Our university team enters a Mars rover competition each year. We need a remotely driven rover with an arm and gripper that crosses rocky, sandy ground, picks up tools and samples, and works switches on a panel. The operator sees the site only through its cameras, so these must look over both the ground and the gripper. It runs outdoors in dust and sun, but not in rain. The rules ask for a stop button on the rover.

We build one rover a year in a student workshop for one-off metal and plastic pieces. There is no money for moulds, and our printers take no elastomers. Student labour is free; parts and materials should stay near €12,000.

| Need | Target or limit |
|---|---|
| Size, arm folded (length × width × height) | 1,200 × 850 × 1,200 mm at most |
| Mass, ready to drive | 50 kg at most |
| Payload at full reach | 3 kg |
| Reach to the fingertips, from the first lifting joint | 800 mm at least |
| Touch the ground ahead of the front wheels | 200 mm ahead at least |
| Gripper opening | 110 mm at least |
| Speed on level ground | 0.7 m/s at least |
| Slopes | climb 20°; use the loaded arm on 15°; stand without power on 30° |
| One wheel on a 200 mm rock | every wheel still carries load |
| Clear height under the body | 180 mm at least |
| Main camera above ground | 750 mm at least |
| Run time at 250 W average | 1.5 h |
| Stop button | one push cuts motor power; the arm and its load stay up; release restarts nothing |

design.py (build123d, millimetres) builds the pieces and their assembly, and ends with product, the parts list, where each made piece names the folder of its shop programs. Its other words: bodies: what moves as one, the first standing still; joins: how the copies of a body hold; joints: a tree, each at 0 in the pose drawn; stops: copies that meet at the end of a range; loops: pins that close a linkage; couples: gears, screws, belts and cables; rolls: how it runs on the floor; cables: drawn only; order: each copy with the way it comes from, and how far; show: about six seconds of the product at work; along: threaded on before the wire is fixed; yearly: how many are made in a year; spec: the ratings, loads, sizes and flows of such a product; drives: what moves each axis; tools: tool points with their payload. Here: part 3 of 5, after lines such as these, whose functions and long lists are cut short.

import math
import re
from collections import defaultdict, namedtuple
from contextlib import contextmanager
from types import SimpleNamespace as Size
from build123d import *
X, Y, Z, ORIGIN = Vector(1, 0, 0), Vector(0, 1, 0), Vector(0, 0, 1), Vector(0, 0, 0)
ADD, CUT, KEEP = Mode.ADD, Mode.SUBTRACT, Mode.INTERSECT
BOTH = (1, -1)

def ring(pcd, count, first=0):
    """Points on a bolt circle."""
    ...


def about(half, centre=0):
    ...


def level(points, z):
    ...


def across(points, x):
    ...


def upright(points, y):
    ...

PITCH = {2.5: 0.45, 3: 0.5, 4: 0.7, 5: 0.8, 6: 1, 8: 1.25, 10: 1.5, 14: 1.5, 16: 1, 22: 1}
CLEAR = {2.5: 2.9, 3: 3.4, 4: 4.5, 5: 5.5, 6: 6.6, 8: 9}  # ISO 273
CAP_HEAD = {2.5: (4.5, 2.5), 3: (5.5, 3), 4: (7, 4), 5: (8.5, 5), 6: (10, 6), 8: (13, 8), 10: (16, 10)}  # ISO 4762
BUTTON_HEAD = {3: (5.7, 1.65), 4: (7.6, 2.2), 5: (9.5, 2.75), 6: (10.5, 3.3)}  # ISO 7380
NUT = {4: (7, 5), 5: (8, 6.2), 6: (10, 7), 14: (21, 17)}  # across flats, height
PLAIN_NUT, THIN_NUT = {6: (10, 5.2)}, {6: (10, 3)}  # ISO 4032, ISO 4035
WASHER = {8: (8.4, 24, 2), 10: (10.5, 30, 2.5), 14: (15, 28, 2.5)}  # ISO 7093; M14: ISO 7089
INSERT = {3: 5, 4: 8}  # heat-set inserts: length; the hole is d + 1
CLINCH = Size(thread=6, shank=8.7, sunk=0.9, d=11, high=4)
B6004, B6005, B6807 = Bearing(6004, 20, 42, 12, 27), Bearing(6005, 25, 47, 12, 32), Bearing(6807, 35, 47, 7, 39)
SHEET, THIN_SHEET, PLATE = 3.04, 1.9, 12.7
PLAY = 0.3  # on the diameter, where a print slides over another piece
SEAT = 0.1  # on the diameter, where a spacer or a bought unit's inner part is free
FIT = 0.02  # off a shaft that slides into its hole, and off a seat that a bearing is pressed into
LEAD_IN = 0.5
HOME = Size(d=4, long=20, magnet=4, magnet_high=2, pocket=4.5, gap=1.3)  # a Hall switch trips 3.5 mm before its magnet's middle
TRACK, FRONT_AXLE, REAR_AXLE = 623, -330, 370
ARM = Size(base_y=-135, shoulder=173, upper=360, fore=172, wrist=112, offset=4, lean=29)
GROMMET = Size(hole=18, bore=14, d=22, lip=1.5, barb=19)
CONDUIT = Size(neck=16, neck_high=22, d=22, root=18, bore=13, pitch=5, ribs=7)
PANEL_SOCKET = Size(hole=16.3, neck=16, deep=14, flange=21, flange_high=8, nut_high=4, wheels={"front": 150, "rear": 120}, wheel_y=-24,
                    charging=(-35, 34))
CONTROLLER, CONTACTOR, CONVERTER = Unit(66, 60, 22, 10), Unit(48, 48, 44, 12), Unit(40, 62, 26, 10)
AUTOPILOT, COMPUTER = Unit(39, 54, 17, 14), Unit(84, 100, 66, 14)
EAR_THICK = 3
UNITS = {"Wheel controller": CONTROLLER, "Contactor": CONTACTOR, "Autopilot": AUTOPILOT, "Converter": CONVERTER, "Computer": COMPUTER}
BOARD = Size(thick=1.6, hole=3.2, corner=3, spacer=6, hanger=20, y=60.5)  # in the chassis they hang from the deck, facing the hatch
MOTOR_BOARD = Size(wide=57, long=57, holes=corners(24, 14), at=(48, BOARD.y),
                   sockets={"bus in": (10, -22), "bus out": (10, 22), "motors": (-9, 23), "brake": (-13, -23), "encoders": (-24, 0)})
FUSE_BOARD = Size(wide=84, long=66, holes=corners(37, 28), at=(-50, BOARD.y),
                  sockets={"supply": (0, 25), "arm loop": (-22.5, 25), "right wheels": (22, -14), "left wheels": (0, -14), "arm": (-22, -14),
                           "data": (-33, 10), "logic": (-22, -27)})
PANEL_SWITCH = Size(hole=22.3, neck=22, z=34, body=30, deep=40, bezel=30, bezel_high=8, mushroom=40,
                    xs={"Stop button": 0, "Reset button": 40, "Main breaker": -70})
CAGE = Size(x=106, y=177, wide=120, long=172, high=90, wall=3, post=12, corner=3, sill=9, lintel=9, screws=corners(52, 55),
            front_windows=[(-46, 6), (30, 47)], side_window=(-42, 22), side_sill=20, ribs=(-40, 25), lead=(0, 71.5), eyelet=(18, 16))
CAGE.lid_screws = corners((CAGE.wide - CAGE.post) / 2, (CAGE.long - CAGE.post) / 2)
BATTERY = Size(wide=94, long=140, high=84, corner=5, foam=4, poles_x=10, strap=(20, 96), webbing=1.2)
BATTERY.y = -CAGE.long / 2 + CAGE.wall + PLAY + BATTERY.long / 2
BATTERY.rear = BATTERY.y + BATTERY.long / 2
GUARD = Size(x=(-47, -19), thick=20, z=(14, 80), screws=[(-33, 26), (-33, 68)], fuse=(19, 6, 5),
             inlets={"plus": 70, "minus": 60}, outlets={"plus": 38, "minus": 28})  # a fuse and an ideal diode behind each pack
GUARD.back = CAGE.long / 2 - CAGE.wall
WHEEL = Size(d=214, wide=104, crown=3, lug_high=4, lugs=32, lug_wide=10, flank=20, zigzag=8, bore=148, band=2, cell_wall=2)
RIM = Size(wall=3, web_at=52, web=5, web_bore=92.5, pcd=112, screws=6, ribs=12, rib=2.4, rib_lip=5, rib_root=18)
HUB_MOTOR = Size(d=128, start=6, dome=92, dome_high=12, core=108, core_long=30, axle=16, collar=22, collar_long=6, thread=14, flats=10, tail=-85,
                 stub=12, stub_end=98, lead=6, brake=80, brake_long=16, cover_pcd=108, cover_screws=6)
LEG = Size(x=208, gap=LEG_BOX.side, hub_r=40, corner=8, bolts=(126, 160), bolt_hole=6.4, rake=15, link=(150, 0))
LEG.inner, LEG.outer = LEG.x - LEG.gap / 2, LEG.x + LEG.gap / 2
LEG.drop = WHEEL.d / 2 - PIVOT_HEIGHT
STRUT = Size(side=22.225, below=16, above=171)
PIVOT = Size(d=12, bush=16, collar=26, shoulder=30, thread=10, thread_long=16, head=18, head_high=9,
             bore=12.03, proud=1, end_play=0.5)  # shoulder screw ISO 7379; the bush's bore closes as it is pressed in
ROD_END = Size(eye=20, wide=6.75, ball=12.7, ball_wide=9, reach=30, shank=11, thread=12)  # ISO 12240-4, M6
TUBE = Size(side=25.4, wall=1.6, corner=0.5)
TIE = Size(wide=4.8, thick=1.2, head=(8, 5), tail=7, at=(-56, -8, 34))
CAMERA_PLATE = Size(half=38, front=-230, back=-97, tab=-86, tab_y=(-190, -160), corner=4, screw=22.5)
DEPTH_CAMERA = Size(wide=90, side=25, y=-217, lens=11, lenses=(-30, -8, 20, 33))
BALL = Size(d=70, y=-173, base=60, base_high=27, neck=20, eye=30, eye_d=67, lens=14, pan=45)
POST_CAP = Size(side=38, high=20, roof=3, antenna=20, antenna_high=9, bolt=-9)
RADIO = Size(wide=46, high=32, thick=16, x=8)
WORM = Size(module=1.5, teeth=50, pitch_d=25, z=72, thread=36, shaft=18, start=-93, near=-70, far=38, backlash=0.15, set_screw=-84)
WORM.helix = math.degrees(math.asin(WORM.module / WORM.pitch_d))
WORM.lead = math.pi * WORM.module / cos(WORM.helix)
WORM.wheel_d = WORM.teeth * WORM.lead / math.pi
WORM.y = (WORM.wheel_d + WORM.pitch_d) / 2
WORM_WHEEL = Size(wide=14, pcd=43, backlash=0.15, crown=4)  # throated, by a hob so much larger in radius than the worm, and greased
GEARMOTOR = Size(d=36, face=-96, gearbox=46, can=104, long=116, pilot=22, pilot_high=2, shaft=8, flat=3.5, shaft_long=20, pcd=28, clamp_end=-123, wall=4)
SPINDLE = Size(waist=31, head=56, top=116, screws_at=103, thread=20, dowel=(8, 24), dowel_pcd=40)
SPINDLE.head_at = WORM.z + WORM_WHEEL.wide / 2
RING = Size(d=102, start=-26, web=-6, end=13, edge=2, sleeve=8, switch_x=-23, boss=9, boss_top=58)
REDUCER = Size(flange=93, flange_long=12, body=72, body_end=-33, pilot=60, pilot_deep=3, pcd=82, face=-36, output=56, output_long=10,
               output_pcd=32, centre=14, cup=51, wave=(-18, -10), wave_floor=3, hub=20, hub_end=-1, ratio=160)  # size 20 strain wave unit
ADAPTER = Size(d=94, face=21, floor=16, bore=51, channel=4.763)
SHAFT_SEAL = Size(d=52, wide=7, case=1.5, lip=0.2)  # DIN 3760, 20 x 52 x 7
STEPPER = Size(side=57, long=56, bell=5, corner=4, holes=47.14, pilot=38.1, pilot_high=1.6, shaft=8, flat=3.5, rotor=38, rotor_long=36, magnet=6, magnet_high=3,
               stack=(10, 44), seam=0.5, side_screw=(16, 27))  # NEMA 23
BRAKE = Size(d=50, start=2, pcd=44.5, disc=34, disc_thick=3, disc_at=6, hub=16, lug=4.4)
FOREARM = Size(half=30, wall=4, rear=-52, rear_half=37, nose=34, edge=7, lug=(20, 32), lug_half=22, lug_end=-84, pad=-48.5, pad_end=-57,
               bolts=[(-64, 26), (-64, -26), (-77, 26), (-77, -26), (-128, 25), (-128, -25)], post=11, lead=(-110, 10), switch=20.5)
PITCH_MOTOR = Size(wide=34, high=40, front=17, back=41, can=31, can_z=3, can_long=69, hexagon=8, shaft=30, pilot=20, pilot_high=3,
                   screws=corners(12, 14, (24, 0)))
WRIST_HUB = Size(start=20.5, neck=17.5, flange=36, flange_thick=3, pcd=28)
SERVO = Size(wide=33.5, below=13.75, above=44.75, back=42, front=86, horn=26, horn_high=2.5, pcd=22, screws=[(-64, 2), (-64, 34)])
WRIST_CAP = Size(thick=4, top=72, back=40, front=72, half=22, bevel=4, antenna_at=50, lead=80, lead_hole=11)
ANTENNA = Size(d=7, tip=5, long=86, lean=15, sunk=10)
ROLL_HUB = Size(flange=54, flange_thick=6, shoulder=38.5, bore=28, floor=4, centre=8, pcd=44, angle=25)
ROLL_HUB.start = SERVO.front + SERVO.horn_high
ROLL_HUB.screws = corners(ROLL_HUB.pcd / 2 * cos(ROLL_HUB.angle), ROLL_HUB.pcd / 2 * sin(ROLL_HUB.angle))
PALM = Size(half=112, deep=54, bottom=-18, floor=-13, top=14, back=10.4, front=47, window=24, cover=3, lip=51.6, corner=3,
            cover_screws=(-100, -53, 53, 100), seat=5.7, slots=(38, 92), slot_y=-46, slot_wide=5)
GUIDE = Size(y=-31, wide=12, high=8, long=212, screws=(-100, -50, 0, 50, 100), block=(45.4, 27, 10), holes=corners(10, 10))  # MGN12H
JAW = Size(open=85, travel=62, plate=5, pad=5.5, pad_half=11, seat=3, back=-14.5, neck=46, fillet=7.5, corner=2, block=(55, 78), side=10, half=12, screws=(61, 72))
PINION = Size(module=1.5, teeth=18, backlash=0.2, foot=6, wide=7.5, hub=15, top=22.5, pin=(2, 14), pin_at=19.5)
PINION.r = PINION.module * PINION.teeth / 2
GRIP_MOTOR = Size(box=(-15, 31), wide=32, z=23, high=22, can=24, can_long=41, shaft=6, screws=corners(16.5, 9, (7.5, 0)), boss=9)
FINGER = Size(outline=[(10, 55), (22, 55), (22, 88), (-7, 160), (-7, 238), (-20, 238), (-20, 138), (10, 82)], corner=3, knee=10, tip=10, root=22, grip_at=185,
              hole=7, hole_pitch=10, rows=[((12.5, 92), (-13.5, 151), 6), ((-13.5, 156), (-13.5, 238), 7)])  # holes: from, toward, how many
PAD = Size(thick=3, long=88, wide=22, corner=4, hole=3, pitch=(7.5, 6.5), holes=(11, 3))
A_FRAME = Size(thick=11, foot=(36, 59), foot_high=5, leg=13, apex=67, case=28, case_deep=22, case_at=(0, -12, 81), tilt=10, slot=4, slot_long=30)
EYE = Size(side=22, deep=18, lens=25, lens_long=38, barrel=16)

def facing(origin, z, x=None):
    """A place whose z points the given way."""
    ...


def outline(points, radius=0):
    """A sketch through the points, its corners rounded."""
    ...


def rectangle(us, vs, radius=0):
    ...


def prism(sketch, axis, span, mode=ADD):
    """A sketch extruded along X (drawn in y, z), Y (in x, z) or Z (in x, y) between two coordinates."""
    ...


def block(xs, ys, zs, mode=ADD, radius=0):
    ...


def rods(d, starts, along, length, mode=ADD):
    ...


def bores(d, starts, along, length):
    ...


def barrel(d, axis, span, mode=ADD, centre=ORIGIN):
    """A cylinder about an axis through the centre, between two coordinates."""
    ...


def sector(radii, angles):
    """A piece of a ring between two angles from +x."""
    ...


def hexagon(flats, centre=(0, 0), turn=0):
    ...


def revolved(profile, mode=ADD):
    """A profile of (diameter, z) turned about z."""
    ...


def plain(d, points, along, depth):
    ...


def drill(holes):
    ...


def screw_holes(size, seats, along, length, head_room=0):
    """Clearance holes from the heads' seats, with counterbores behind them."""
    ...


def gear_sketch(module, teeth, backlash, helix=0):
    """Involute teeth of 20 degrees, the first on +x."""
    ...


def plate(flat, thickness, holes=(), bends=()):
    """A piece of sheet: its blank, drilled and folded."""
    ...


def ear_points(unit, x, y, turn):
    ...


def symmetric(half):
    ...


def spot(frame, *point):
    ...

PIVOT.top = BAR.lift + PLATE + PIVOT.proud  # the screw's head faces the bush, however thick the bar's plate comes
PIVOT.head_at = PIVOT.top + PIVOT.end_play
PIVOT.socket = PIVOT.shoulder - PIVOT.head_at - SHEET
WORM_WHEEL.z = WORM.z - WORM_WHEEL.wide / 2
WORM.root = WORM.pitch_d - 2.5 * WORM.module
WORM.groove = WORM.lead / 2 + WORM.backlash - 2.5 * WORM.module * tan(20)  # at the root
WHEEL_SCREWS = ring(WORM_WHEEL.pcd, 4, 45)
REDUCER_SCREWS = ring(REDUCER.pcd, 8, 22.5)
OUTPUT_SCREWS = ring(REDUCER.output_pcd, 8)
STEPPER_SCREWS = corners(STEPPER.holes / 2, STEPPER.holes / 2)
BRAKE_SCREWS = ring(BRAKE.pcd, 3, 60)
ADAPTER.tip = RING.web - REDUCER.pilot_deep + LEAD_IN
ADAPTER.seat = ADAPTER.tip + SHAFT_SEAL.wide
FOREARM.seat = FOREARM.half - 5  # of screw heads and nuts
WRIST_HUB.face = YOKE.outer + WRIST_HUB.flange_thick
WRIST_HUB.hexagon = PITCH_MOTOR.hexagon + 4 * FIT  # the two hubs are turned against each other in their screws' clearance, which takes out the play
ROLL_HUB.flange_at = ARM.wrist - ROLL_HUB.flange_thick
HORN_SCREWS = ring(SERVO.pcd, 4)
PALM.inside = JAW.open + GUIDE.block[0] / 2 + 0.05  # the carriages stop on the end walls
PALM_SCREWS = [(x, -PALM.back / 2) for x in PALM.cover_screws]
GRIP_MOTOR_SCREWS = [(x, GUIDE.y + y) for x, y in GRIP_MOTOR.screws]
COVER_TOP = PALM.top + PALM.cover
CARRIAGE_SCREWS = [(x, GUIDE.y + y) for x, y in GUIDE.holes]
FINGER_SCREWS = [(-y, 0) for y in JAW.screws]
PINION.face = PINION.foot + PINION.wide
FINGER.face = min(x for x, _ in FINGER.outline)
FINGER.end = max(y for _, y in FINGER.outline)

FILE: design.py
FINGER_ROWS = [Vector(start) + (Vector(toward) - Vector(start)).normalized() * FINGER.hole_pitch * k for start, toward, count in FINGER.rows for k in range(count)]
FINGER_HOLES = plain(FINGER.hole, [(at.X, -at.Y, JAW.half) for at in FINGER_ROWS], -Z, 2 * JAW.half)
FINGER_ROOT_HOLES = plain(CLEAR[4], across(FINGER_SCREWS, FINGER.root), -X, FINGER.root - JAW.side)


def finger_outline():
    face = outline([(x, -y) for x, y in FINGER.outline])
    for knees, radius in (((3, 7), FINGER.knee), ((0, 1, 2, 4, 5, 6), FINGER.corner)):
        face = face.fillet_2d(radius, [face.vertices().sort_by_distance((FINGER.outline[k][0], -FINGER.outline[k][1], 0))[0] for k in knees])
    return face


def make_finger():
    with BuildPart() as part:
        prism(finger_outline(), Z, about(JAW.half))
        prism(rectangle((-FINGER.end, 0), about(JAW.half), FINGER.tip), X, about(FINGER.root), KEEP)
        drill(FINGER_HOLES + FINGER_ROOT_HOLES)
    return part.part


def finger_pad_blank():
    with BuildSketch() as sketch:
        RectangleRounded(PAD.long, PAD.wide, PAD.corner)
        with GridLocations(*PAD.pitch, *PAD.holes):
            Circle(PAD.hole / 2, mode=CUT)
    return sketch.sketch


def make_finger_pad():
    return plate(finger_pad_blank(), PAD.thick)


EYE_AT = Pos(*A_FRAME.case_at) * Rot(A_FRAME.tilt, 0, 0)


def make_camera_bracket():
    (near, far), foot, half = A_FRAME.foot, COVER_TOP + A_FRAME.foot_high, A_FRAME.case / 2
    frame = symmetric([(half - A_FRAME.leg + 3, A_FRAME.apex - A_FRAME.leg / 2), (near, foot), (near, COVER_TOP), (far, COVER_TOP), (far, foot),
                       (near + A_FRAME.leg, foot), (half, A_FRAME.apex + 3)])
    with BuildPart() as part:
        with BuildSketch() as legs:
            add(outline(frame))
            for side in BOTH:
                top, bottom = (Vector(side * (frame[a][0] + frame[b][0]) / 2, (frame[a][1] + frame[b][1]) / 2) for a, b in ((0, 6), (1, 5)))
                with Locations((top + bottom) / 2):
                    SlotOverall(A_FRAME.slot_long, A_FRAME.slot, rotation=X.get_signed_angle(top - bottom, Z), mode=CUT)
        prism(legs.sketch, Y, (-A_FRAME.thick, 0))
        with Locations(EYE_AT):
            Box(A_FRAME.case, A_FRAME.case_deep, A_FRAME.case)
        with Locations(EYE_AT * Pos(0, (EYE.deep - A_FRAME.case_deep) / 2, 0)):
            Box(EYE.side + PLAY, EYE.deep, EYE.side + PLAY, mode=CUT)
        bores(CLEAR[2.5], [spot(EYE_AT, -half, 0, 0)], X, A_FRAME.case)
        bores(WRIST_CAP.lead_hole, [EYE_AT.position], Plane(EYE_AT).y_dir, A_FRAME.case_deep)
        screw_holes(3, level(PALM_SCREWS[1:3], foot), -Z, A_FRAME.foot_high)
    return part.part


def bare_board(board):
    with BuildPart() as part:
        block(about(board.wide / 2), about(board.long / 2), (0, BOARD.thick), radius=BOARD.corner)
        bores(BOARD.hole, level(board.holes, 0), Z, BOARD.thick)
    return part.part


def make_motor_board():
    return bare_board(MOTOR_BOARD)


def make_fuse_board():
    return bare_board(FUSE_BOARD)


# ================================================================ Bought parts
NUT_SIZES = {"ISO10511": NUT, "ISO4032": PLAIN_NUT, "ISO4035": THIN_NUT}


def make_standard(name):
    """A catalogue screw, nut, washer, insert, dowel, magnet or O-ring, by its designation."""
    kind, d, long = re.match(r"(\S+) \D*([\d.]+)(?:x([\d.]+))?", name).groups()
    d, long = float(d), float(long or 0)
    with BuildPart() as part:
        if kind in ("ISO4762", "ISO7380", "ISO4026", "ROD", "INSERT"):
            barrel(d + (kind == "INSERT"), Z, (-long, 0))
        if kind == "ISO4762":
            barrel(CAP_HEAD[d][0], Z, (0, CAP_HEAD[d][1]))
            prism(hexagon(0.8 * d), Z, (d / 2, d), CUT)
        elif kind == "ISO7380":
            head, high = BUTTON_HEAD[d]
            revolved([(0, 0), (head, 0), (0.9 * head, 0.4 * high), (0.4 * head, high), (0, high)])
            prism(hexagon(0.6 * d), Z, (high / 3, high), CUT)
        elif kind in NUT_SIZES:
            flats, high = NUT_SIZES[kind][d]
            prism(hexagon(flats), Z, (0, high))
        elif kind in ("ISO7089", "ISO7093"):
            d, outside, thick = WASHER[d]
            barrel(outside, Z, (0, thick))
        elif kind == "CLINCH":
            barrel(CLINCH.shank, Z, (-CLINCH.sunk, 0))
            barrel(CLINCH.d, Z, (0, CLINCH.high))
        elif kind in ("ISO2338", "MAGNET"):
            barrel(d, Z, (0, long))
            chamfer(part.edges().filter_by(GeomType.CIRCLE), d / 10 if kind == "ISO2338" else 0.2)
        elif kind == "ORING":
            Torus((d + long) / 2, long / 2)
        if kind in ("INSERT", *NUT_SIZES, "ISO7089", "ISO7093", "CLINCH"):
            barrel(d, Z, about(20), CUT)
    return part.part


def make_sleeve(bore, d, long):
    with BuildPart() as part:
        barrel(d, Z, (0, long))
        barrel(bore, Z, (0, long), CUT)
    return part.part


def make_inner_ring(bearing):
    return make_sleeve(bearing.bore, bearing.race, bearing.wide)


def make_outer_ring(bearing):
    return make_sleeve(bearing.race + LEAD_IN, bearing.d, bearing.wide)


def female(size, points, along, length):
    return [{"male": False, "d": size, "pitch": PITCH[size], "from": list(Vector(at)), "to": list(Vector(at) + along * length)} for at in points]


def male(size, start, end, pitch=None):
    return [{"male": True, "d": size, "pitch": pitch or PITCH[size], "from": [0, 0, start], "to": [0, 0, end]}]


def thread_holes(threads):
    for thread in threads:
        run = Vector(thread["to"]) - Vector(thread["from"])
        bores(thread["d"], [thread["from"]], run, run.length)


SOCKET = Size(wide=8, deep=6.5, high=2.5, wall=0.7, key=1.5)
SOCKETS = {}  # of each electric piece: (point, way out) by name


def socket_row(way, **points):
    return {name.replace("_", " "): (Vector(point), way) for name, point in points.items()}


def socket_place(at, way):
    return facing(at, way, Y if abs(way.X) > 0.5 else X)


def sockets(piece):
    """Keyed sockets on a bought unit."""
    a, b = SOCKET.wide / 2 - SOCKET.wall, SOCKET.deep / 2 - SOCKET.wall
    mouth = outline(symmetric([(a, -b), (a, b - SOCKET.key), (a - SOCKET.key, b)]))
    for at, way in SOCKETS[piece].values():
        with Locations(socket_place(at, way)):
            Box(SOCKET.wide, SOCKET.deep, 2 * SOCKET.high)
            add(Solid.extrude(mouth, Z * SOCKET.high), mode=CUT)


for name, board in (("Motor board", MOTOR_BOARD), ("Fuse board", FUSE_BOARD)):
    SOCKETS[name] = socket_row(Z, **{socket: (*at, BOARD.thick) for socket, at in board.sockets.items()})
SOCKETS["Wheel controller"] = socket_row(Z, **{name: (*at, CONTROLLER.high) for name, at in {
    "motor 1": (12, -15), "motor 2": (12, 15), "plus": (-22, -10), "minus": (-12, -10), "CAN in": (-6, 20), "CAN out": (-22, 12), "brakes": (-2, 2)}.items()})
SOCKETS["Contactor"] = {**socket_row(-X, **{name: (-CONTACTOR.wide / 2, *at) for name, at in {
                            "in": (-15, 36), "hold": (-4, 27), "coil plus": (-15, 17), "coil minus": (4, 8)}.items()}),
                        **socket_row(-Y, **{name: (x, -CONTACTOR.long / 2, z) for name, (x, z) in {"out": (10, 28), "arm in": (-4, 18), "arm out": (-15, 12)}.items()}),
                        **socket_row(Y, signal=(14, CONTACTOR.long / 2, 12))}
SOCKETS["Converter"] = {**socket_row(X, minus=(CONVERTER.wide / 2, -22, 7), plus=(CONVERTER.wide / 2, -18, 18), coil_plus=(CONVERTER.wide / 2, -1, 10), coil_minus=(CONVERTER.wide / 2, 10, 8)),
                        **socket_row(-Y, **{"12 V": (-8, -CONVERTER.long / 2, 18), "5 V": (8, -CONVERTER.long / 2, 12)}), **socket_row(Y, radio=(12, CONVERTER.long / 2, 20))}
SOCKETS["Autopilot"] = {**socket_row(-Y, supply=(-11, -AUTOPILOT.long / 2, 10), USB=(0, -AUTOPILOT.long / 2, 10), CAN=(11, -AUTOPILOT.long / 2, 10)),
                        **socket_row(Z, satellite=(-10, 8, AUTOPILOT.high)), **socket_row(Y, stop=(-10, AUTOPILOT.long / 2, 10))}
SOCKETS["Computer"] = {**socket_row(-Y, supply=(-7, -COMPUTER.long / 2, 36), autopilot=(7, -COMPUTER.long / 2, 36), **{"RS-485": (0, -COMPUTER.long / 2, 24)}),
                       **socket_row(Y, depth_camera=(24, COMPUTER.long / 2, 36), pan_and_tilt=(10, COMPUTER.long / 2, 48), radio=(-20, COMPUTER.long / 2, 42))}
for name in ("Stop button", "Reset button"):
    SOCKETS[name] = socket_row(-Z, **{"in": (-4.5, 3.5, -PANEL_SWITCH.deep), "out": (4.5, 3.5, -PANEL_SWITCH.deep)})
SOCKETS["Main breaker"] = socket_row(-Z, **{f"{name} {k}": (x, y, -PANEL_SWITCH.deep) for name, x in (("in", -4.5), ("out", 4.5)) for k, y in ((1, -3.5), (2, 3.5))})
for name in ("Wheel socket", "Charging socket"):
    SOCKETS[name] = {**socket_row(Z, outside=(0, 0, PANEL_SOCKET.flange_high)), **socket_row(-Z, inside=(0, 0, -PANEL_SOCKET.deep))}
SOCKETS["Battery"] = socket_row(Y, **{pole: (BATTERY.poles_x, BATTERY.long / 2, z - CAGE.wall) for pole, z in GUARD.inlets.items()})
SOCKETS["Pack guard"] = socket_row(X, **{f"{pole} {way}": (GUARD.x[1], CAGE.lead[1], z)
                                         for way, poles in (("in", GUARD.inlets), ("out", GUARD.outlets)) for pole, z in poles.items()})
SOCKETS["Depth camera"] = socket_row(-X, lead=(-DEPTH_CAMERA.wide / 2, 0, -DEPTH_CAMERA.side / 2))
SOCKETS["Camera base"] = socket_row(Y, lead=(0, BALL.base / 2, -BALL.base_high * 2 / 3))
SOCKETS["Satellite antenna"] = socket_row(Y, lead=(0, POST_CAP.antenna / 2, POST_CAP.antenna_high / 2 - 1))
SOCKETS["Radio"] = socket_row(-Z, supply=(0, -RADIO.thick / 2, -RADIO.high / 2), Ethernet=(20, -RADIO.thick / 2, -RADIO.high / 2))
SOCKETS["Base motor"] = socket_row(-Z, lead=(0, 0, -GEARMOTOR.long))
SOCKETS["Stepper stator"] = socket_row(Y, lead=(-9, STEPPER.side / 2, ADAPTER.face + STEPPER.long * 2 / 3))
SOCKETS["Pitch motor"] = socket_row(-Z, lead=(0, ARM.fore + FOREARM.lead[0], PITCH_MOTOR.can_z - PITCH_MOTOR.can / 2))
SOCKETS["Roll servo"] = socket_row(Z, lead=(0, -WRIST_CAP.lead, SERVO.above))
SOCKETS["Grip motor"] = socket_row(Y, lead=(GRIP_MOTOR.box[1] + GRIP_MOTOR.can_long - 6, GUIDE.y + GRIP_MOTOR.can / 2, GRIP_MOTOR.z + GRIP_MOTOR.high / 2))
# These come with their leads on
SOCKETS["Hub motor stator"] = socket_row(-Z, lead=(0, 0, (HUB_MOTOR.start + RIM.web_at - HUB_MOTOR.core_long) / 2))
SOCKETS["Brake body"] = socket_row(X, lead=(BRAKE.d / 2 - 1, 0, (ADAPTER.floor + ADAPTER.face) / 2))
SOCKETS["Home switch"] = socket_row(Z, lead=(0, 0, HOME.long))
SOCKETS["Gripper camera"] = socket_row(Y, supply=(1.5, EYE.deep - A_FRAME.case_deep / 2, 0), antenna=(-2, EYE.deep - A_FRAME.case_deep / 2, 0))
SOCKETS["Whip antenna"] = socket_row(X, lead=(ANTENNA.d / 2, 0, ANTENNA.d))


def make_unit(name):
    unit = UNITS[name]
    with BuildPart() as part:
        block(about(unit.wide / 2), about(unit.long / 2), (0, unit.high), radius=4)
        chamfer(part.faces().sort_by(Axis.Z)[-1].edges(), 2)
        block(about(unit.wide / 4), about(unit.long / 2 + unit.ear), (0, EAR_THICK), radius=3)
        bores(CLEAR[3], level(ear_points(unit, 0, 0, 0), 0), Z, EAR_THICK)
        sockets(name)
    return part.part


SWITCH_THREAD = male(PANEL_SWITCH.neck, 0, -2 * PANEL_SWITCH.bezel_high)
SWITCH_NUT_THREAD = female(PANEL_SWITCH.neck, [ORIGIN], Z, PANEL_SWITCH.bezel_high)


def make_panel_switch(name, knob):
    """Its panel's outer face at z = 0, the knob above."""
    size = PANEL_SWITCH
    with BuildPart() as part:
        barrel(size.neck, Z, (-size.deep, 0))
        barrel(size.bezel, Z, (0, size.bezel_high))
        barrel(size.neck - 4, Z, (0, 2 * size.bezel_high))
        barrel(knob, Z, (2 * size.bezel_high, 3 * size.bezel_high))
        fillet(part.edges().sort_by(Axis.Z)[-1], size.bezel_high - 2)
        sockets(name)
    return part.part


def make_switch_nut():
    return make_sleeve(PANEL_SWITCH.neck, PANEL_SWITCH.body, PANEL_SWITCH.bezel_high)


PANEL_SOCKET_THREAD = male(PANEL_SOCKET.neck, 0, -PANEL_SOCKET.deep)
SOCKET_NUT_THREAD = female(PANEL_SOCKET.neck, [ORIGIN], Z, PANEL_SOCKET.nut_high)


def make_panel_socket(name):
    """Its panel's outer face at z = 0."""
    with BuildPart() as part:
        barrel(PANEL_SOCKET.neck, Z, (-PANEL_SOCKET.deep, PANEL_SOCKET.flange_high))
        barrel(PANEL_SOCKET.flange, Z, (0, PANEL_SOCKET.flange_high / 2))
        sockets(name)
    return part.part


def make_socket_nut():
    return make_sleeve(PANEL_SOCKET.neck, PANEL_SOCKET.flange, PANEL_SOCKET.nut_high)


def make_home_switch():
    """Its sensing end at z = 0."""
    with BuildPart() as part:
        barrel(HOME.d, Z, (0, HOME.long))
        chamfer(part.edges().sort_by(Axis.Z)[0], LEAD_IN)
    return part.part


def make_battery():
    (wide, long), top = BATTERY.strap, BATTERY.high + BATTERY.webbing
    with BuildPart() as part:
        block(about(BATTERY.wide / 2), about(BATTERY.long / 2), (0, BATTERY.high), radius=BATTERY.corner)
        block(about(wide / 2), about(long / 2), (BATTERY.high, top + BATTERY.webbing))  # the webbing strap that lifts it out, lying flat
        block(about(wide), about(long / 2 - wide / 2), (BATTERY.high, top), CUT)
        sockets("Battery")
    return part.part


GUARD_THREADS = female(3, upright(GUARD.screws, GUARD.back), -Y, 6)


def make_pack_guard():
    """Its blade fuse stands on top, under the box's lid."""
    wide, thick, high = GUARD.fuse
    with BuildPart() as part:
        block(GUARD.x, (GUARD.back - GUARD.thick, GUARD.back), GUARD.z, radius=2)
        block(about(wide / 2, sum(GUARD.x) / 2), about(thick / 2, GUARD.back - GUARD.thick / 2), (GUARD.z[1], GUARD.z[1] + high))
        sockets("Pack guard")
        thread_holes(GUARD_THREADS)
    return part.part


def make_grommet():
    with BuildPart() as part:
        nose, top = -2 * GROMMET.lip, SHEET + GROMMET.lip
        revolved([(GROMMET.bore, nose), (GROMMET.hole - 2 * LEAD_IN, nose), (GROMMET.barb, 0), (GROMMET.hole, 0), (GROMMET.hole, SHEET),
                  (GROMMET.d, SHEET), (GROMMET.d, top), (GROMMET.bore, top)])
        fillet(part.edges().group_by(Axis.Z)[-1], LEAD_IN)
    return part.part


def make_conduit():
    """A corrugated boot, which snaps into the deck like a grommet."""
    size, nose = CONDUIT, -2 * GROMMET.lip
    ribs = [(d, size.neck_high + size.pitch * (k + part)) for k in range(size.ribs) for d, part in ((size.root, 0), (size.d, 0.3), (size.d, 0.6), (size.root, 0.9))]
    with BuildPart() as part:
        revolved([(size.bore, nose), (GROMMET.hole - 2 * LEAD_IN, nose), (GROMMET.barb, 0), (GROMMET.hole, 0), (GROMMET.hole, SHEET), (GROMMET.d, SHEET),
                  (GROMMET.d, SHEET + GROMMET.lip), (size.neck, SHEET + 2 * GROMMET.lip), (size.neck, size.neck_high), *ribs, (size.bore, ribs[-1][1])])
    return part.part


def make_cable_tie():
    """Round the crossbar, which runs along z."""
    inner, outer = TUBE.side / 2, TUBE.side / 2 + TIE.thick
    with BuildPart() as part:
        block(about(outer), about(outer), about(TIE.wide / 2), radius=TUBE.corner + TIE.thick)
        block(about(inner), about(inner), about(TIE.wide), CUT, TUBE.corner)
        block(about(TIE.head[0] / 2), (inner, inner + TIE.head[1]), about(TIE.head[0] / 2))
        block(about(TIE.thick / 2), (inner, inner + TIE.head[1] + TIE.tail), about(TIE.wide / 2))
    return part.part


PIVOT.tip = -PIVOT.shoulder - PIVOT.thread_long


def make_pivot_screw():
    with BuildPart() as part:
        barrel(PIVOT.head, Z, (0, PIVOT.head_high))
        barrel(PIVOT.d - 2 * FIT, Z, (-PIVOT.shoulder, 0))
        barrel(PIVOT.thread, Z, (PIVOT.tip, 0))
        prism(hexagon(PIVOT.d / 2), Z, (PIVOT.head_high / 2, PIVOT.head_high), CUT)
    return part.part

ROD_END_THREAD = female(6, [X * ROD_END.reach], -X, ROD_END.thread + 4)


def make_rod_end():
    with BuildPart() as part:
        barrel(ROD_END.eye, Z, about(ROD_END.wide / 2))
        barrel(ROD_END.wide - LEAD_IN, X, (0, ROD_END.eye / 2 + 2))
        barrel(ROD_END.shank, X, (ROD_END.eye / 2 + 2, ROD_END.reach))
        Sphere(ROD_END.ball / 2 + FIT, mode=CUT)
        thread_holes(ROD_END_THREAD)
    return part.part


def make_rod_end_ball():
    with BuildPart() as part:
        Sphere(ROD_END.ball / 2)
        barrel(ROD_END.eye, Z, about(ROD_END.ball_wide / 2), KEEP)
        barrel(6 + FIT, Z, about(ROD_END.ball), CUT)
    return part.part


HUB_MOTOR.seat = LEG.x + STRUT.side / 2 - (TRACK - WHEEL.wide) / 2  # the strut's face
HUB_MOTOR.core_span = about(HUB_MOTOR.core_long / 2, (HUB_MOTOR.start + RIM.web_at) / 2)
HUB_MOTOR_THREADS = female(4, level(ring(RIM.pcd, RIM.screws), RIM.web_at), -Z, 7)


def make_hub_motor_stator():
    """The axle's collar is drawn hard against the strut, and takes the wheel's tilt; the parking brake lies outboard of the core."""
    size = HUB_MOTOR
    with BuildPart() as part:
        barrel(size.thread, Z, (size.tail, size.seat))
        block(about(size.flats / 2), about(size.thread), (size.tail, size.seat), KEEP)
        barrel(size.collar, Z, (size.seat, size.seat + size.collar_long))
        barrel(size.axle, Z, (size.seat, RIM.web_at + size.dome_high + 2))
        barrel(size.stub, Z, (0, size.stub_end))
        barrel(size.core, Z, size.core_span)
        barrel(size.brake, Z, (size.core_span[1], size.core_span[1] + size.brake_long))
        barrel(size.lead, Z, (size.tail, size.core_span[0]), CUT)
    return part.part


def make_hub_motor_shell():
    size, (low, high) = HUB_MOTOR, HUB_MOTOR.core_span
    bore, room, top, face = size.axle + SEAT, size.core + 1, RIM.web_at + size.dome_high, size.start - 2
    brake = [(size.brake + 1, high + size.brake_long + 1), (size.brake + 1, high + 1)]
    with BuildPart() as part:
        revolved([(bore, -2), (2 * size.axle, -2), (2.4 * size.axle, 0), (size.dome - 20, 0), (size.dome, face), (size.d - 8, face), (size.d, size.start + 2),
                  (size.d, RIM.web_at), (size.dome, RIM.web_at), (size.dome, top - 3), (size.dome - 6, top), (bore, top), (bore, brake[0][1]), *brake,
                  (room, high + 1), (room, low - 1), (bore, low - 1)])
        screws_at = level(ring(size.cover_pcd, size.cover_screws, 180 / size.cover_screws), face - BUTTON_HEAD[4][1])  # heads of the side cover's screws
        rods(BUTTON_HEAD[4][0], screws_at, Z, BUTTON_HEAD[4][1])
        bores(2.5, screws_at, Z, BUTTON_HEAD[4][1] - LEAD_IN)
        thread_holes(HUB_MOTOR_THREADS)
    return part.part


DEPTH_CAMERA_THREADS = female(3, [(side * CAMERA_PLATE.screw, 0, 0) for side in BOTH], -Z, 6)


def make_depth_camera():
    size = DEPTH_CAMERA
    with BuildPart() as part:
        prism(rectangle(about(size.wide / 2), (-size.side, 0), size.side / 3), Y, about(size.side / 2))
        bores(size.lens, [(x, -size.side / 2, -size.side / 2) for x in size.lenses], Y, 1)
        sockets("Depth camera")
        thread_holes(DEPTH_CAMERA_THREADS)
    return part.part


BALL.drop = BALL.base_high + 1 + BALL.d / 2


def make_camera_base():
    with BuildPart() as part:
        block(about(BALL.base / 2), about(BALL.base / 2), (-BALL.base_high, 0), radius=BALL.base / 6)
        barrel(BALL.neck + SEAT, Z, (-BALL.base_high, -BALL.base_high / 2), CUT)
        sockets("Camera base")
        thread_holes(DEPTH_CAMERA_THREADS)
    return part.part


def make_camera_ball():
    half, r = BALL.eye / 2 + PLAY, BALL.d / 2
    with BuildPart() as part:
        Sphere(r)
        barrel(BALL.neck, Z, (0, BALL.drop - BALL.base_high / 2))
        add(Solid.make_sphere(BALL.eye_d / 2 + PLAY) & Solid.make_box(2 * half, BALL.d, BALL.d, Plane((-half, -r, -r))), mode=CUT)
        prism(rectangle(about(half - 1), (-r - 5, 0.6 * r), 5), Y, (-r, r / 4), CUT)
        barrel(BALL.lens / 2 + SEAT, X, about(half + 5), CUT)
    return part.part


def make_camera_eye():
    with BuildPart() as part:
        Sphere(BALL.eye_d / 2)
        barrel(BALL.d, X, about(BALL.eye / 2), KEEP)
        barrel(BALL.lens / 2, X, about(BALL.eye / 2 + 5))
        barrel(BALL.lens, Y, (-BALL.d / 2, 3 - BALL.eye_d / 2), CUT)
    return part.part


def make_satellite_antenna():
    with BuildPart() as part:
        barrel(POST_CAP.antenna, Z, (0, POST_CAP.antenna_high))
        fillet(part.edges().sort_by(Axis.Z)[-1], POST_CAP.antenna_high / 2)
        sockets("Satellite antenna")
    return part.part


RADIO_THREAD = female(5, [ORIGIN], -Y, 12)


def make_radio():
    with BuildPart() as part:
        prism(rectangle(about(RADIO.wide / 2, RADIO.x), about(RADIO.high / 2), 3), Y, (-RADIO.thick, 0))
        sockets("Radio")
        thread_holes(RADIO_THREAD)
    return part.part


GEARMOTOR_THREADS = female(3, level(ring(GEARMOTOR.pcd, 4), 0), -Z, 8)


def make_gearmotor_case():
    size = GEARMOTOR
    with BuildPart() as part:
        barrel(size.d, Z, (-size.gearbox, 0))
        barrel(size.d - 1, Z, (-size.can, 0))
        barrel(size.d - 3, Z, (-size.long, 0))
        barrel(size.pilot, Z, (0, size.pilot_high))
        barrel(size.shaft + SEAT, Z, (-size.shaft_long, size.pilot_high), CUT)
        sockets("Base motor")
        thread_holes(GEARMOTOR_THREADS)
    return part.part


def make_worm_wheel():
    """Its rim is hollowed and each gap is curved round the worm, so that the flanks bear along a line."""
    size, m = WORM_WHEEL, WORM.module
    to_hob = Pos(WORM.y + size.crown, 0, size.wide / 2) * Rot(90 - WORM.helix, 0, 0)
    outside = WORM.wheel_d + 3 * m
    with BuildSketch() as gap:
        add(sector((WORM.wheel_d / 2 - 2 * m, WORM.wheel_d / 2 + m - SEAT), about(180 / WORM.teeth)))
        add(gear_sketch(m, WORM.teeth, size.backlash, WORM.helix).rotate(Axis.Z, 180 / WORM.teeth), mode=CUT)
    with BuildPart() as part:
        barrel(outside, Z, (0, size.wide))
        throat = Pos(to_hob.position) * (Plane.XZ * Face(Wire.make_circle(WORM.pitch_d / 2 + size.crown - m + 2 * SEAT)))
        revolve(throat, Axis.Z, mode=CUT)
        cutter = Solid.revolve(Pos(0, 0, size.wide / 2) * Rot(-WORM.helix, 0, 0) * gap.faces()[0], 360, Axis(to_hob))
        add([cutter.rotate(Axis.Z, 360 * (k + 0.5) / WORM.teeth) for k in range(WORM.teeth)], mode=CUT)
        barrel(SPINDLE.waist, Z, (0, size.wide), CUT)
        bores(CLEAR[5], level(WHEEL_SCREWS, 0), Z, size.wide)
    return part.part


def make_d_shaft(d, flat, span, flat_span):
    """A motor's shaft with a flat on +x."""
    with BuildPart() as part:
        barrel(d - FIT / 2, Z, span)
        block((flat, d), about(d), flat_span, CUT)
    return part.part


def make_gearmotor_shaft():
    return make_d_shaft(GEARMOTOR.shaft, GEARMOTOR.flat, about(GEARMOTOR.shaft_long), (GEARMOTOR.wall, GEARMOTOR.shaft_long))


STEPPER.back = ADAPTER.face + STEPPER.long
STEPPER.rotor_span = about(STEPPER.rotor_long / 2, ADAPTER.face + STEPPER.long / 2)
STEPPER.tip = REDUCER.wave[0] + REDUCER.wave_floor
STEPPER_THREADS = female(3, level(MOTOR_BOARD.holes, STEPPER.back), -Z, 8)
ROTOR_THREAD = female(4, [Z * STEPPER.tip], Z, 10)


def make_stepper_stator():
    size, half = STEPPER, STEPPER.side / 2
    with BuildPart() as part:
        block(about(half), about(half), (ADAPTER.face, size.back), radius=size.corner)
        stack = [ADAPTER.face + z for z in size.stack]  # the laminations, between the two end bells
        block(about(size.side), about(size.side), stack, CUT)
        block(about(half - size.seam), about(half - size.seam), stack, radius=size.corner)
        rods(CAP_HEAD[2.5][0], [(size.seam - half, size.side_screw[0], ADAPTER.face + size.side_screw[1]), (-half, 0, ADAPTER.face + size.bell)], -X, 1)
        barrel(size.pilot, Z, (ADAPTER.face - size.pilot_high, ADAPTER.face))
        for x, y in STEPPER_SCREWS:  # flutes for the fixing screws
            reach = size.side / 6
            block(about(reach, x * 1.2), about(reach, y * 1.2), (ADAPTER.face + size.bell, size.back), CUT, size.corner)
        bores(5, level(STEPPER_SCREWS, ADAPTER.face), Z, size.bell)
        barrel(size.rotor + LEAD_IN, Z, (size.rotor_span[0] - 1, size.rotor_span[1] + 1), CUT)
        barrel(size.shaft + SEAT, Z, (0, size.back), CUT)
        sockets("Stepper stator")
        thread_holes(STEPPER_THREADS)
    return part.part


def make_stepper_rotor():
    size = STEPPER
    with BuildPart() as part:
        add(make_d_shaft(size.shaft, size.flat, (size.tip, size.back + LEAD_IN), (size.tip, ADAPTER.floor)))
        barrel(size.rotor, Z, size.rotor_span)
        barrel(size.magnet, Z, (size.back, size.back + LEAD_IN + size.magnet_high))
        thread_holes(ROTOR_THREAD)
    return part.part


def d_bore(span):
    """The hole that takes the stepper's shaft."""
    with BuildSketch() as sketch:
        Circle(STEPPER.shaft / 2)
        add(rectangle((STEPPER.flat + FIT, STEPPER.shaft), about(STEPPER.shaft)), mode=CUT)
    prism(sketch.sketch, Z, span, CUT)


def make_brake_body():
    span = BRAKE.start, ADAPTER.floor
    with BuildPart() as part:
        barrel(BRAKE.d, Z, span)
        block((STEPPER.pilot / 2 + 1, BRAKE.d / 2 - 1), about(BRAKE.lug / 2), (ADAPTER.floor, ADAPTER.floor + BRAKE.lug))  # the lead's outlet
        barrel(BRAKE.hub + 1, Z, span, CUT)
        barrel(BRAKE.disc + 1, Z, about(BRAKE.disc_thick / 2 + SEAT, BRAKE.disc_at), CUT)
        bores(CLEAR[2.5], level(BRAKE_SCREWS, 0), Z, ADAPTER.floor)
    return part.part


def make_brake_disc():
    with BuildPart() as part:
        barrel(BRAKE.hub, Z, (BRAKE.start, ADAPTER.floor - 2))
        barrel(BRAKE.disc, Z, about(BRAKE.disc_thick / 2, BRAKE.disc_at))
        d_bore((0, ADAPTER.floor))
    return part.part


def make_shaft_seal():
    """Keeps the reducer's grease from the dry brake; its lip faces the grease."""
    size, lip = SHAFT_SEAL, REDUCER.hub - 2 * SHAFT_SEAL.lip
    rim, back = size.d - 2 * size.case, size.wide - size.case
    with BuildPart() as part:
        revolved([(size.d, 0), (size.d, size.wide), (REDUCER.hub + 2, size.wide), (lip, 2), (REDUCER.hub + 2, 1), (REDUCER.hub + 4, 1), (REDUCER.hub + 5, back), (rim, back), (rim, 0)])
    return part.part


REDUCER_THREADS = female(5, level(REDUCER_SCREWS, RING.web), -Z, REDUCER.flange_long)
OUTPUT_THREADS = female(6, level(OUTPUT_SCREWS, REDUCER.face), Z, REDUCER.output_long - 1)
REDUCER.shoulder = REDUCER.face + REDUCER.output_long


def make_circular_spline():
    size, flange, floor = REDUCER, RING.web - REDUCER.flange_long, RING.web - REDUCER.pilot_deep
    with BuildPart() as part:
        revolved([(size.flange, RING.web), (size.flange, flange), (size.body, flange), (size.body, size.body_end), (size.output + SEAT, size.body_end),
                  (size.output + SEAT, size.shoulder), (size.cup + SEAT, size.shoulder), (size.cup + SEAT, floor), (size.pilot, floor), (size.pilot, RING.web)])
        thread_holes(REDUCER_THREADS)
    return part.part


def make_flexspline():
    size = REDUCER
    with BuildPart() as part:
        revolved([(size.centre, size.face), (size.output, size.face), (size.output, size.shoulder), (size.cup, size.shoulder), (size.cup, size.wave[1]),
                  (size.cup - 2, size.wave[1]), (size.cup - 2, size.shoulder), (size.centre, size.shoulder)])
        thread_holes(OUTPUT_THREADS)
    return part.part


def make_wave_generator():
    with BuildPart() as part:
        barrel(REDUCER.cup - 2 - SEAT, Z, REDUCER.wave)
        barrel(REDUCER.hub, Z, (REDUCER.wave[0], REDUCER.hub_end))
        chamfer(part.edges().sort_by(Axis.Z)[-1], LEAD_IN)
        d_bore((STEPPER.tip, REDUCER.hub_end))
        barrel(CLEAR[4], Z, REDUCER.wave, CUT)
    return part.part


PITCH_MOTOR_THREADS = female(4, across(PITCH_MOTOR.screws, PITCH_MOTOR.wide / 2), -X, 10)
PITCH_MOTOR.journal = PITCH_MOTOR.hexagon + 4


def make_pitch_motor_case():
    size = PITCH_MOTOR
    with BuildPart() as part:
        prism(rectangle((-size.front, size.back), about(size.high / 2), 6), X, about(size.wide / 2))
        barrel(size.can, Y, (size.back, size.back + size.can_long), centre=Z * size.can_z)
        barrel(size.pilot, X, about(size.wide / 2 + size.pilot_high))
        barrel(size.journal + SEAT, X, about(size.wide), CUT)
        sockets("Pitch motor")
        thread_holes(PITCH_MOTOR_THREADS)
    return part.part


def make_pitch_motor_shaft():
    with BuildPart() as part:
        prism(hexagon(PITCH_MOTOR.hexagon), X, about(PITCH_MOTOR.shaft))
        barrel(PITCH_MOTOR.journal, X, about(WRIST_HUB.start - SEAT))
    return part.part


SERVO_THREADS = [thread for side in BOTH for thread in female(2.5, across(SERVO.screws, side * SERVO.wide / 2), -side * X, 6)]
HORN_THREADS = female(2.5, level(HORN_SCREWS, ROLL_HUB.start), -Z, 5)
SERVO.sunk = SERVO.front - 4


def make_servo_case():
    with BuildPart() as part:
        prism(rectangle(about(SERVO.wide / 2), (-SERVO.below, SERVO.above), 3), Y, (-SERVO.front, -SERVO.back))
        barrel(SERVO.horn + SEAT, Y, (-SERVO.front, -SERVO.sunk), CUT)
        sockets("Roll servo")
        thread_holes(SERVO_THREADS)
    return part.part


def make_servo_horn():
    with BuildPart() as part:
        barrel(SERVO.horn, Z, (SERVO.sunk, ROLL_HUB.start))
        thread_holes(HORN_THREADS)
    return part.part


def make_whip_antenna():
    with BuildPart() as part:
        revolved([(0, -ANTENNA.sunk), (ANTENNA.d, -ANTENNA.sunk), (ANTENNA.d, ANTENNA.long / 3), (ANTENNA.tip, ANTENNA.long), (0, ANTENNA.long)])
    return part.part


GUIDE_THREADS = female(4, [(x, GUIDE.y, PALM.floor) for x in GUIDE.screws], Z, GUIDE.high)
CARRIAGE_THREADS = female(3, level(CARRIAGE_SCREWS, 0), -Z, 4)


def make_guide_rail():
    with BuildPart() as part:
        block(about(GUIDE.long / 2), about(GUIDE.wide / 2, GUIDE.y), (PALM.floor, PALM.floor + GUIDE.high))
        thread_holes(GUIDE_THREADS)
    return part.part


def make_guide_carriage():
    long, wide, high = GUIDE.block
    with BuildPart() as part:
        block(about(long / 2), about(wide / 2, GUIDE.y), (-high, 0))
        block(about(long), about(GUIDE.wide / 2 + FIT, GUIDE.y), (PALM.floor, PALM.floor + GUIDE.high + FIT), CUT)
        thread_holes(CARRIAGE_THREADS)
    return part.part


GRIP_MOTOR_THREADS = female(3, level(GRIP_MOTOR_SCREWS, GRIP_MOTOR.z), Z, 7)
GRIP_MOTOR.middle = GRIP_MOTOR.z + GRIP_MOTOR.high / 2


def make_grip_motor_case():
    size = GRIP_MOTOR
    with BuildPart() as part:
        block(size.box, about(size.wide / 2, GUIDE.y), (size.z, size.z + size.high), radius=3)
        fillet(part.faces().sort_by(Axis.Z)[-1].edges(), 2)
        barrel(size.can, X, (size.box[1], size.box[1] + size.can_long), centre=(0, GUIDE.y, size.middle))
        barrel(size.shaft + SEAT, Z, (size.z, size.middle), CUT, Y * GUIDE.y)
        sockets("Grip motor")
        thread_holes(GRIP_MOTOR_THREADS)
    return part.part


def make_grip_motor_shaft():
    with BuildPart() as part:
        barrel(GRIP_MOTOR.shaft - FIT / 2, Z, (PINION.foot + LEAD_IN, GRIP_MOTOR.middle))
        barrel(PINION.pin[0], Y, about(GRIP_MOTOR.shaft), CUT, Z * PINION.pin_at)
    return part.part


EYE_THREADS = [thread for side in BOTH for thread in female(2.5, [X * side * EYE.side / 2], -side * X, 5)]
EYE.back = EYE.deep - A_FRAME.case_deep / 2


def make_gripper_camera():
    front = EYE.back - EYE.deep
    with BuildPart() as part:
        block(about(EYE.side / 2), (front, EYE.back), about(EYE.side / 2))
        barrel(EYE.barrel, Y, (front - EYE.lens_long, front))
        barrel(EYE.lens, Y, (front - EYE.lens_long, front - 4))
        barrel(EYE.lens - 4, Y, (front - EYE.lens_long, front - EYE.lens_long + 2), CUT)
        thread_holes(EYE_THREADS)
    return part.part


# ================================================================ Parts list
PIECES, SHAPES = {}, {}
SHEET_ALLOY, BAR_ALLOY, HARD_ALLOY = "aluminium 5052-H32", "aluminium 6061-T6", "aluminium 7075-T6"
BARE, BLACK_ANODISED, DARK_ANODISED = "aluminium", "black anodised", "#3d3a30 anodised"
BLACK, PALE = "black plastic", "#d5e3ee plastic"


def made(material, finish, *names):
    for name in names:
        PIECES[name] = {"folder": name.lower().replace(" ", "_"), "material": material, "finish": finish}


def bought(what, finish, material, **parts):
    """A bought unit and its parts, each with its grams and its threads."""
    for name, (grams, *threads) in parts.items():
        PIECES[name.replace("_", " ")] = {"bought": what, "finish": finish, "material": material, "grams": grams, "threads": sum(threads, [])}


made(SHEET_ALLOY, BARE, "Floor", "Side truss", "Nose truss", "Step truss", "Nose deck", "Nose rib", "Front frame", "Rear plate", "Top deck", "Hatch")
made(SHEET_ALLOY, BLACK_ANODISED, "Post strap", "Front plate", "Left front cover", "Right front cover", "Rear cover", "Camera plate")
made(BAR_ALLOY, BARE, "Deck rail", "Rear rail", "Strut", "Axle boss", "Pivot beam", "Bearing tower", "Motor adapter", "Roll bearing cup", "Roll hub",
     "Left slider", "Right slider", "Rack", "Stop arm", "Finger")
made(BAR_ALLOY, BLACK_ANODISED, "Rocker plate", "Front leg box", "Rear leg box", "Rocker hub", "Link tube", "Side plate")
made(BAR_ALLOY, DARK_ANODISED, "Differential bar", "Post", "Crossbar", "Boom")
made(HARD_ALLOY, BARE, "Spindle", "Wrist hub", "Output hub")
made("stainless steel 303", "stainless steel", "Rocker axle")
made("steel C45", "steel", "Worm")
made("phosphor bronze", "bronze", "Pivot bush")
made("brass C360", "brass", "Pinion")
made("PETG", BLACK, "Front ledge", "Hub cap", "Strut bracket", "Post socket", "Post cap", "Post collar", "Tube collar", "Panel clip")
made("PETG", PALE, "Battery cage", "Tube band", "Wrist cap")
made("PETG", "#b9c2cc plastic", "Pedestal")
made("PA12", "#c3c3bd plastic", "Rim")
made("PA12", "#26241f plastic", "Corner bracket", "Boom bracket", "Boom saddle", "Worm housing", "Motor mount", "Shoulder housing", "Elbow housing", "Driver box")
made("PA12", PALE, "Link block", "Gripper base", "Gripper cover", "Camera bracket")
made("PA12", "white plastic", "Left forearm shell", "Right forearm shell", "Wrist housing")
made("acrylic", PALE, "Box lid")
made("acrylic", "white plastic", "Side panel")
made("acrylic", BLACK, "Driver box lid")
made("acetal (POM)", BLACK, "Slide pad")
made("rubber EPDM", "black rubber", "Finger pad")
made("foam", "black foam", "Battery pad")
made("FR4", "green", "Motor board", "Fuse board")

bought("brushless hub motor 24 V 100 W, 6 N m, 95 rpm, with Hall encoder and two-disc spring-applied brake 15 N m (coil 24 V 10 W), "
       "42CrMo4 axle M14 x 1.5 with flats, its washer and nut on the lead", "aluminium", "steel",
       Hub_motor_stator=(1330, male(HUB_MOTOR.thread, HUB_MOTOR.seat - STRUT.side / 2, HUB_MOTOR.tail)), Hub_motor_shell=(740, HUB_MOTOR_THREADS))
# No printer here takes an elastomer, and four tyres pay for no mould
bought("airless tyre 214 x 104 for a rim of 148, printed to order in TPU of 90 Shore A", "#7c7e84 rubber", "TPU", Tyre=(880,))
bought("throated worm wheel, module 1.5, 50 teeth, for a single-start right-hand worm of 25 pitch diameter, bored and drilled to order", "bronze", "phosphor bronze", Worm_wheel=(440,))
bought("planetary gear motor 36 mm, 24 V 30 W, 40:1, 1.2 N m at 167 rpm, with encoder", "steel", "steel", Base_motor=(440, GEARMOTOR_THREADS), Base_motor_shaft=(20,))
bought("stepper motor NEMA 23, 1.26 N m, 2.8 A, 2.5 mH, D shaft 8 x 36 tapped M4, with encoder magnet on its rear shaft", "black paint", "steel",
       Stepper_stator=(520, STEPPER_THREADS), Stepper_rotor=(190, ROTOR_THREAD))
bought("spring-applied brake 24 V 5 W, 0.6 N m", "steel", "steel", Brake_body=(130,), Brake_disc=(20,))
bought("strain wave reducer size 20, 160:1, 52 N m rated, 120 N m peak, with crossed roller output bearing", "steel", "steel",
       Circular_spline=(620, REDUCER_THREADS), Flexspline=(190, OUTPUT_THREADS), Wave_generator=(100,))
bought("radial shaft seal DIN 3760 A 20 x 52 x 7, NBR", "black rubber", "rubber NBR", Shaft_seal=(16,))
bought("Hall switch 5 V in a sealed 4 mm barrel, sensing at its end, on at 10 mT of either pole", BLACK, "PA6", Home_switch=(0.8,))
bought("self-locking worm gear motor 24 V 30 W, 12 N m at 8 rpm, with encoder", "zinc steel", "steel", Pitch_motor=(380, PITCH_MOTOR_THREADS), Pitch_motor_shaft=(40,))
bought("RS-485 bus servo 24 V, 9.2 N m stall, 36 rpm, with absolute encoder", BLACK, "aluminium", Roll_servo=(155, SERVO_THREADS), Roll_servo_horn=(10, HORN_THREADS))
bought("self-locking worm gear motor 24 V 6 W, 2 N m at 10 rpm, with encoder and cross-drilled shaft", "black paint", "steel", Grip_motor=(160, GRIP_MOTOR_THREADS), Grip_motor_shaft=(8,))
bought("profile rail MGN12, tapped from below, with two MGN12H carriages", "steel", "stainless steel 420", Guide_rail=(138, GUIDE_THREADS), Guide_carriage=(54, CARRIAGE_THREADS))
bought("rod end M6 female, ISO 12240-4", "zinc steel", "steel", Rod_end=(22, ROD_END_THREAD), Rod_end_ball=(5,))
bought("shoulder screw ISO 7379 12 x 30, M10, with nylon patch", "blackened steel", "steel", Pivot_screw=(52, male(PIVOT.thread, -PIVOT.shoulder, PIVOT.tip)))
bought("quick-fit rubber grommet for an 18 mm hole in 3 mm sheet", "black rubber", "rubber EPDM", Grommet=(1,))
bought("corrugated rubber cable boot for an 18 mm hole in 3 mm sheet", "black rubber", "rubber EPDM", Conduit=(10,))
bought("cable tie 4.8 x 200", BLACK, "PA6", Cable_tie=(1,))
bought("waterproof panel socket M16, 3 poles 15 A and 7 poles 2 A, with plug", BLACK, "PA6", Wheel_socket=(22, PANEL_SOCKET_THREAD), Wheel_socket_nut=(3, SOCKET_NUT_THREAD))
bought("waterproof panel socket M16 for a 25.2 V charger, with 10 A fuse and cap", BLACK, "PA6", Charging_socket=(22, PANEL_SOCKET_THREAD), Charging_socket_nut=(3, SOCKET_NUT_THREAD))
bought("lithium-ion battery 22.2 V 10 Ah 30 A with protection board, thermistor and lifting strap", BLACK, "ABS", Battery=(1600,))
bought("battery isolator 24 V: 30 A blade fuse and ideal diode, with a return path limited to 5 A for charging and braking", BLACK, "PBT-GF30",
       Pack_guard=(55, GUARD_THREADS))
bought("dual brushless motor controller 24 V, 2 x 15 A, CAN, with two brake outputs on a supply of their own", "black anodised", "aluminium", Wheel_controller=(210,))
bought("two-pole contactor 2 x 60 A with two auxiliary contacts, coil 24 V 3 W with diode", BLACK, "PBT-GF30", Contactor=(200,))
bought("fused DC-DC converter 24 V to 12 V 8 A and 5 V 3 A", "aluminium", "aluminium", Converter=(130,))
bought("autopilot flight controller 5 V 2 W with inertial sensor", BLACK, "ABS", Autopilot=(45,))
bought("computer 12 V 25 W in a finned case, with USB, Ethernet and RS-485", "black anodised", "aluminium", Computer=(650,))
bought("latching emergency stop button switch 22 mm, 24 V 6 A", "red plastic", "PA6", Stop_button=(45, SWITCH_THREAD), Stop_button_nut=(5, SWITCH_NUT_THREAD))
bought("momentary push button switch 22 mm, 24 V 6 A", "#2f5fa8 plastic", "PA6", Reset_button=(30, SWITCH_THREAD), Reset_button_nut=(5, SWITCH_NUT_THREAD))
bought("main switch and circuit breaker (fuse) 22 mm, 60 A", BLACK, "PA6", Main_breaker=(60, SWITCH_THREAD), Main_breaker_nut=(5, SWITCH_NUT_THREAD))
bought("depth camera 90 x 25 x 25, USB 5 V 2 W", "#2a2826 paint", "aluminium", Depth_camera=(72, DEPTH_CAMERA_THREADS))
bought("pan and tilt camera 5 V 4 W, with its two geared servo motors and encoders", BLACK, "ABS", Camera_base=(80, DEPTH_CAMERA_THREADS), Camera_ball=(70,), Camera_eye=(50,))
PIECES["Camera ball"]["finish"] = PALE
bought("gripper camera 24 V 2 W with video transmitter", BLACK, "ABS", Gripper_camera=(28, EYE_THREADS))
bought("whip antenna 5.8 GHz", BLACK, "TPE", Whip_antenna=(8,))
bought("satellite receiver with antenna, 5 V", "#c9c6b4 plastic", "ASA", Satellite_antenna=(12,))
bought("radio 2.4 GHz, 12 V 4 W, with its antenna inside", "#4a4632 plastic", "ASA", Radio=(45, RADIO_THREAD))

STANDARD_NAMES = {"ISO4762": "Cap screw", "ISO7380": "Button screw", "ISO4026": "Set screw", "ISO10511": "Lock nut", "ISO4032": "Nut", "ISO4035": "Thin nut",
                  "ISO7089": "Washer", "ISO7093": "End washer", "INSERT": "Insert", "CLINCH": "Clinch nut", "ROD": "Link rod",
                  "ISO2338": "Dowel", "MAGNET": "Magnet", "ORING": "O-ring"}


def standard(designation, remark=""):
    kind, size = designation.split()
    name = f"{STANDARD_NAMES[kind]} {size}{remark}"
    PIECES[name] = {"bought": designation, "finish": {"INSERT": "brass", "ORING": "black rubber"}.get(kind, "stainless steel")}
    return name


def spacer(name, bore, d, long, material="aluminium"):
    PIECES[name] = {"bought": f"{material} spacer {bore} x {d} x {long:g}", "material": material, "finish": "black rubber" if material == "rubber" else material}
    SHAPES[name] = (bore, d, long)
    return name


# ================================================================ Where each copy stands, and the order of assembly
PLACES, BODIES, JOINS, STEPS = defaultdict(list), defaultdict(list), [], [[]]
BODIES["chassis"] = []


def turn(frame, way):
    """A direction of the frame, in the product's axes."""
    return [round(value, 6) for value in spot(frame, way) - frame.position]


def enter(piece, body, place):
    PLACES[piece].append(place)
    BODIES[body].append(f"{piece}-{len(PLACES[piece])}")
    return BODIES[body][-1]


def step(copies, frame, way, travel, **more):
    STEPS[-1].append({"put": copies, "from": turn(frame, way), "travel": travel, **more})


def put(piece, body, place, way=Z, travel=60, **more):
    """One copy, which comes in from the given way of its own place."""
    copy = enter(piece, body, place)
    step([copy], place, way, travel, **more)
    return copy


def put_unit(parts, way=Z, travel=60):
    """The parts (piece, body, place) of one bought unit."""
    copies = [enter(*part) for part in parts]
    step(copies, parts[0][2], way, travel)
    return copies


def put_all(piece, body, frame, points, out, travel=15, x=None, then=None):
    """Like pieces at points of a frame, their z pointing out; then: a second move of their way out."""
    copies = [enter(piece, body, frame * facing(point, out, x)) for point in points]
    step(copies, frame, out, travel, **({"path": [turn(frame, out * travel), turn(frame, then)]} if then else {}))
    return copies


LIQUID, PATCH = ", thread lock", ", nylon patch"  # liquid lock would crack PETG, ABS and ASA


def screws(designation, body, frame, seats, out, travel=None, lock=""):
    return put_all(standard(designation, lock), body, frame, seats, out, travel or float(designation.split("x")[1]) + 2)


def nuts(size, body, frame, seats, out, x=None, way=None):
    """Lock nuts; with a way, they are held in from the side before their screws come."""
    copies = [enter(standard(f"ISO10511 M{size}"), body, frame * facing(seat, out, x)) for seat in seats]
    step(copies, frame, way or out, 40 if way else 16)


def join(kind, host, *copies):
    JOINS.extend([copy, host, kind] for copy in copies)


def inserts(size, host, body, frame, points, out):
    join("press", host, *put_all(standard(f"INSERT M{size}x{INSERT[size]}"), body, frame, points, out, INSERT[size] + 2))


def dowels(size, host, body, frame, points, out, sunk):
    """Pins pressed so far into their host."""
    join("press", host, *put_all(standard("ISO2338 {}x{}".format(*size)), body, frame, [Vector(at) - out * sunk for at in points], out, sunk + 2))


def magnets(host, body, frame, points, out):
    seats = [Vector(at) - out * HOME.magnet_high for at in points]
    join("glue", host, *put_all(standard(f"MAGNET {HOME.magnet}x{HOME.magnet_high}"), body, frame, seats, out, 2 * HOME.magnet_high))


def bearing(kind, host, bodies, place, way=Z, travel=20, held="press"):
    """A sealed ball bearing, pressed into metal or held in a print by retaining compound; bodies: of the outer and the inner ring."""
    names = [f"Bearing {kind.number} {which} ring" for which in ("outer", "inner")]
    PIECES.update({name: {"bought": f"BEARING {kind.number}" if kind != B6807 else "ball bearing 6807-2RS, 35 x 47 x 7", "finish": "steel"} for name in names})
    outer, inner = put_unit([(name, body, place) for name, body in zip(names, bodies)], way, travel)
    join(held, host, outer)
    return inner
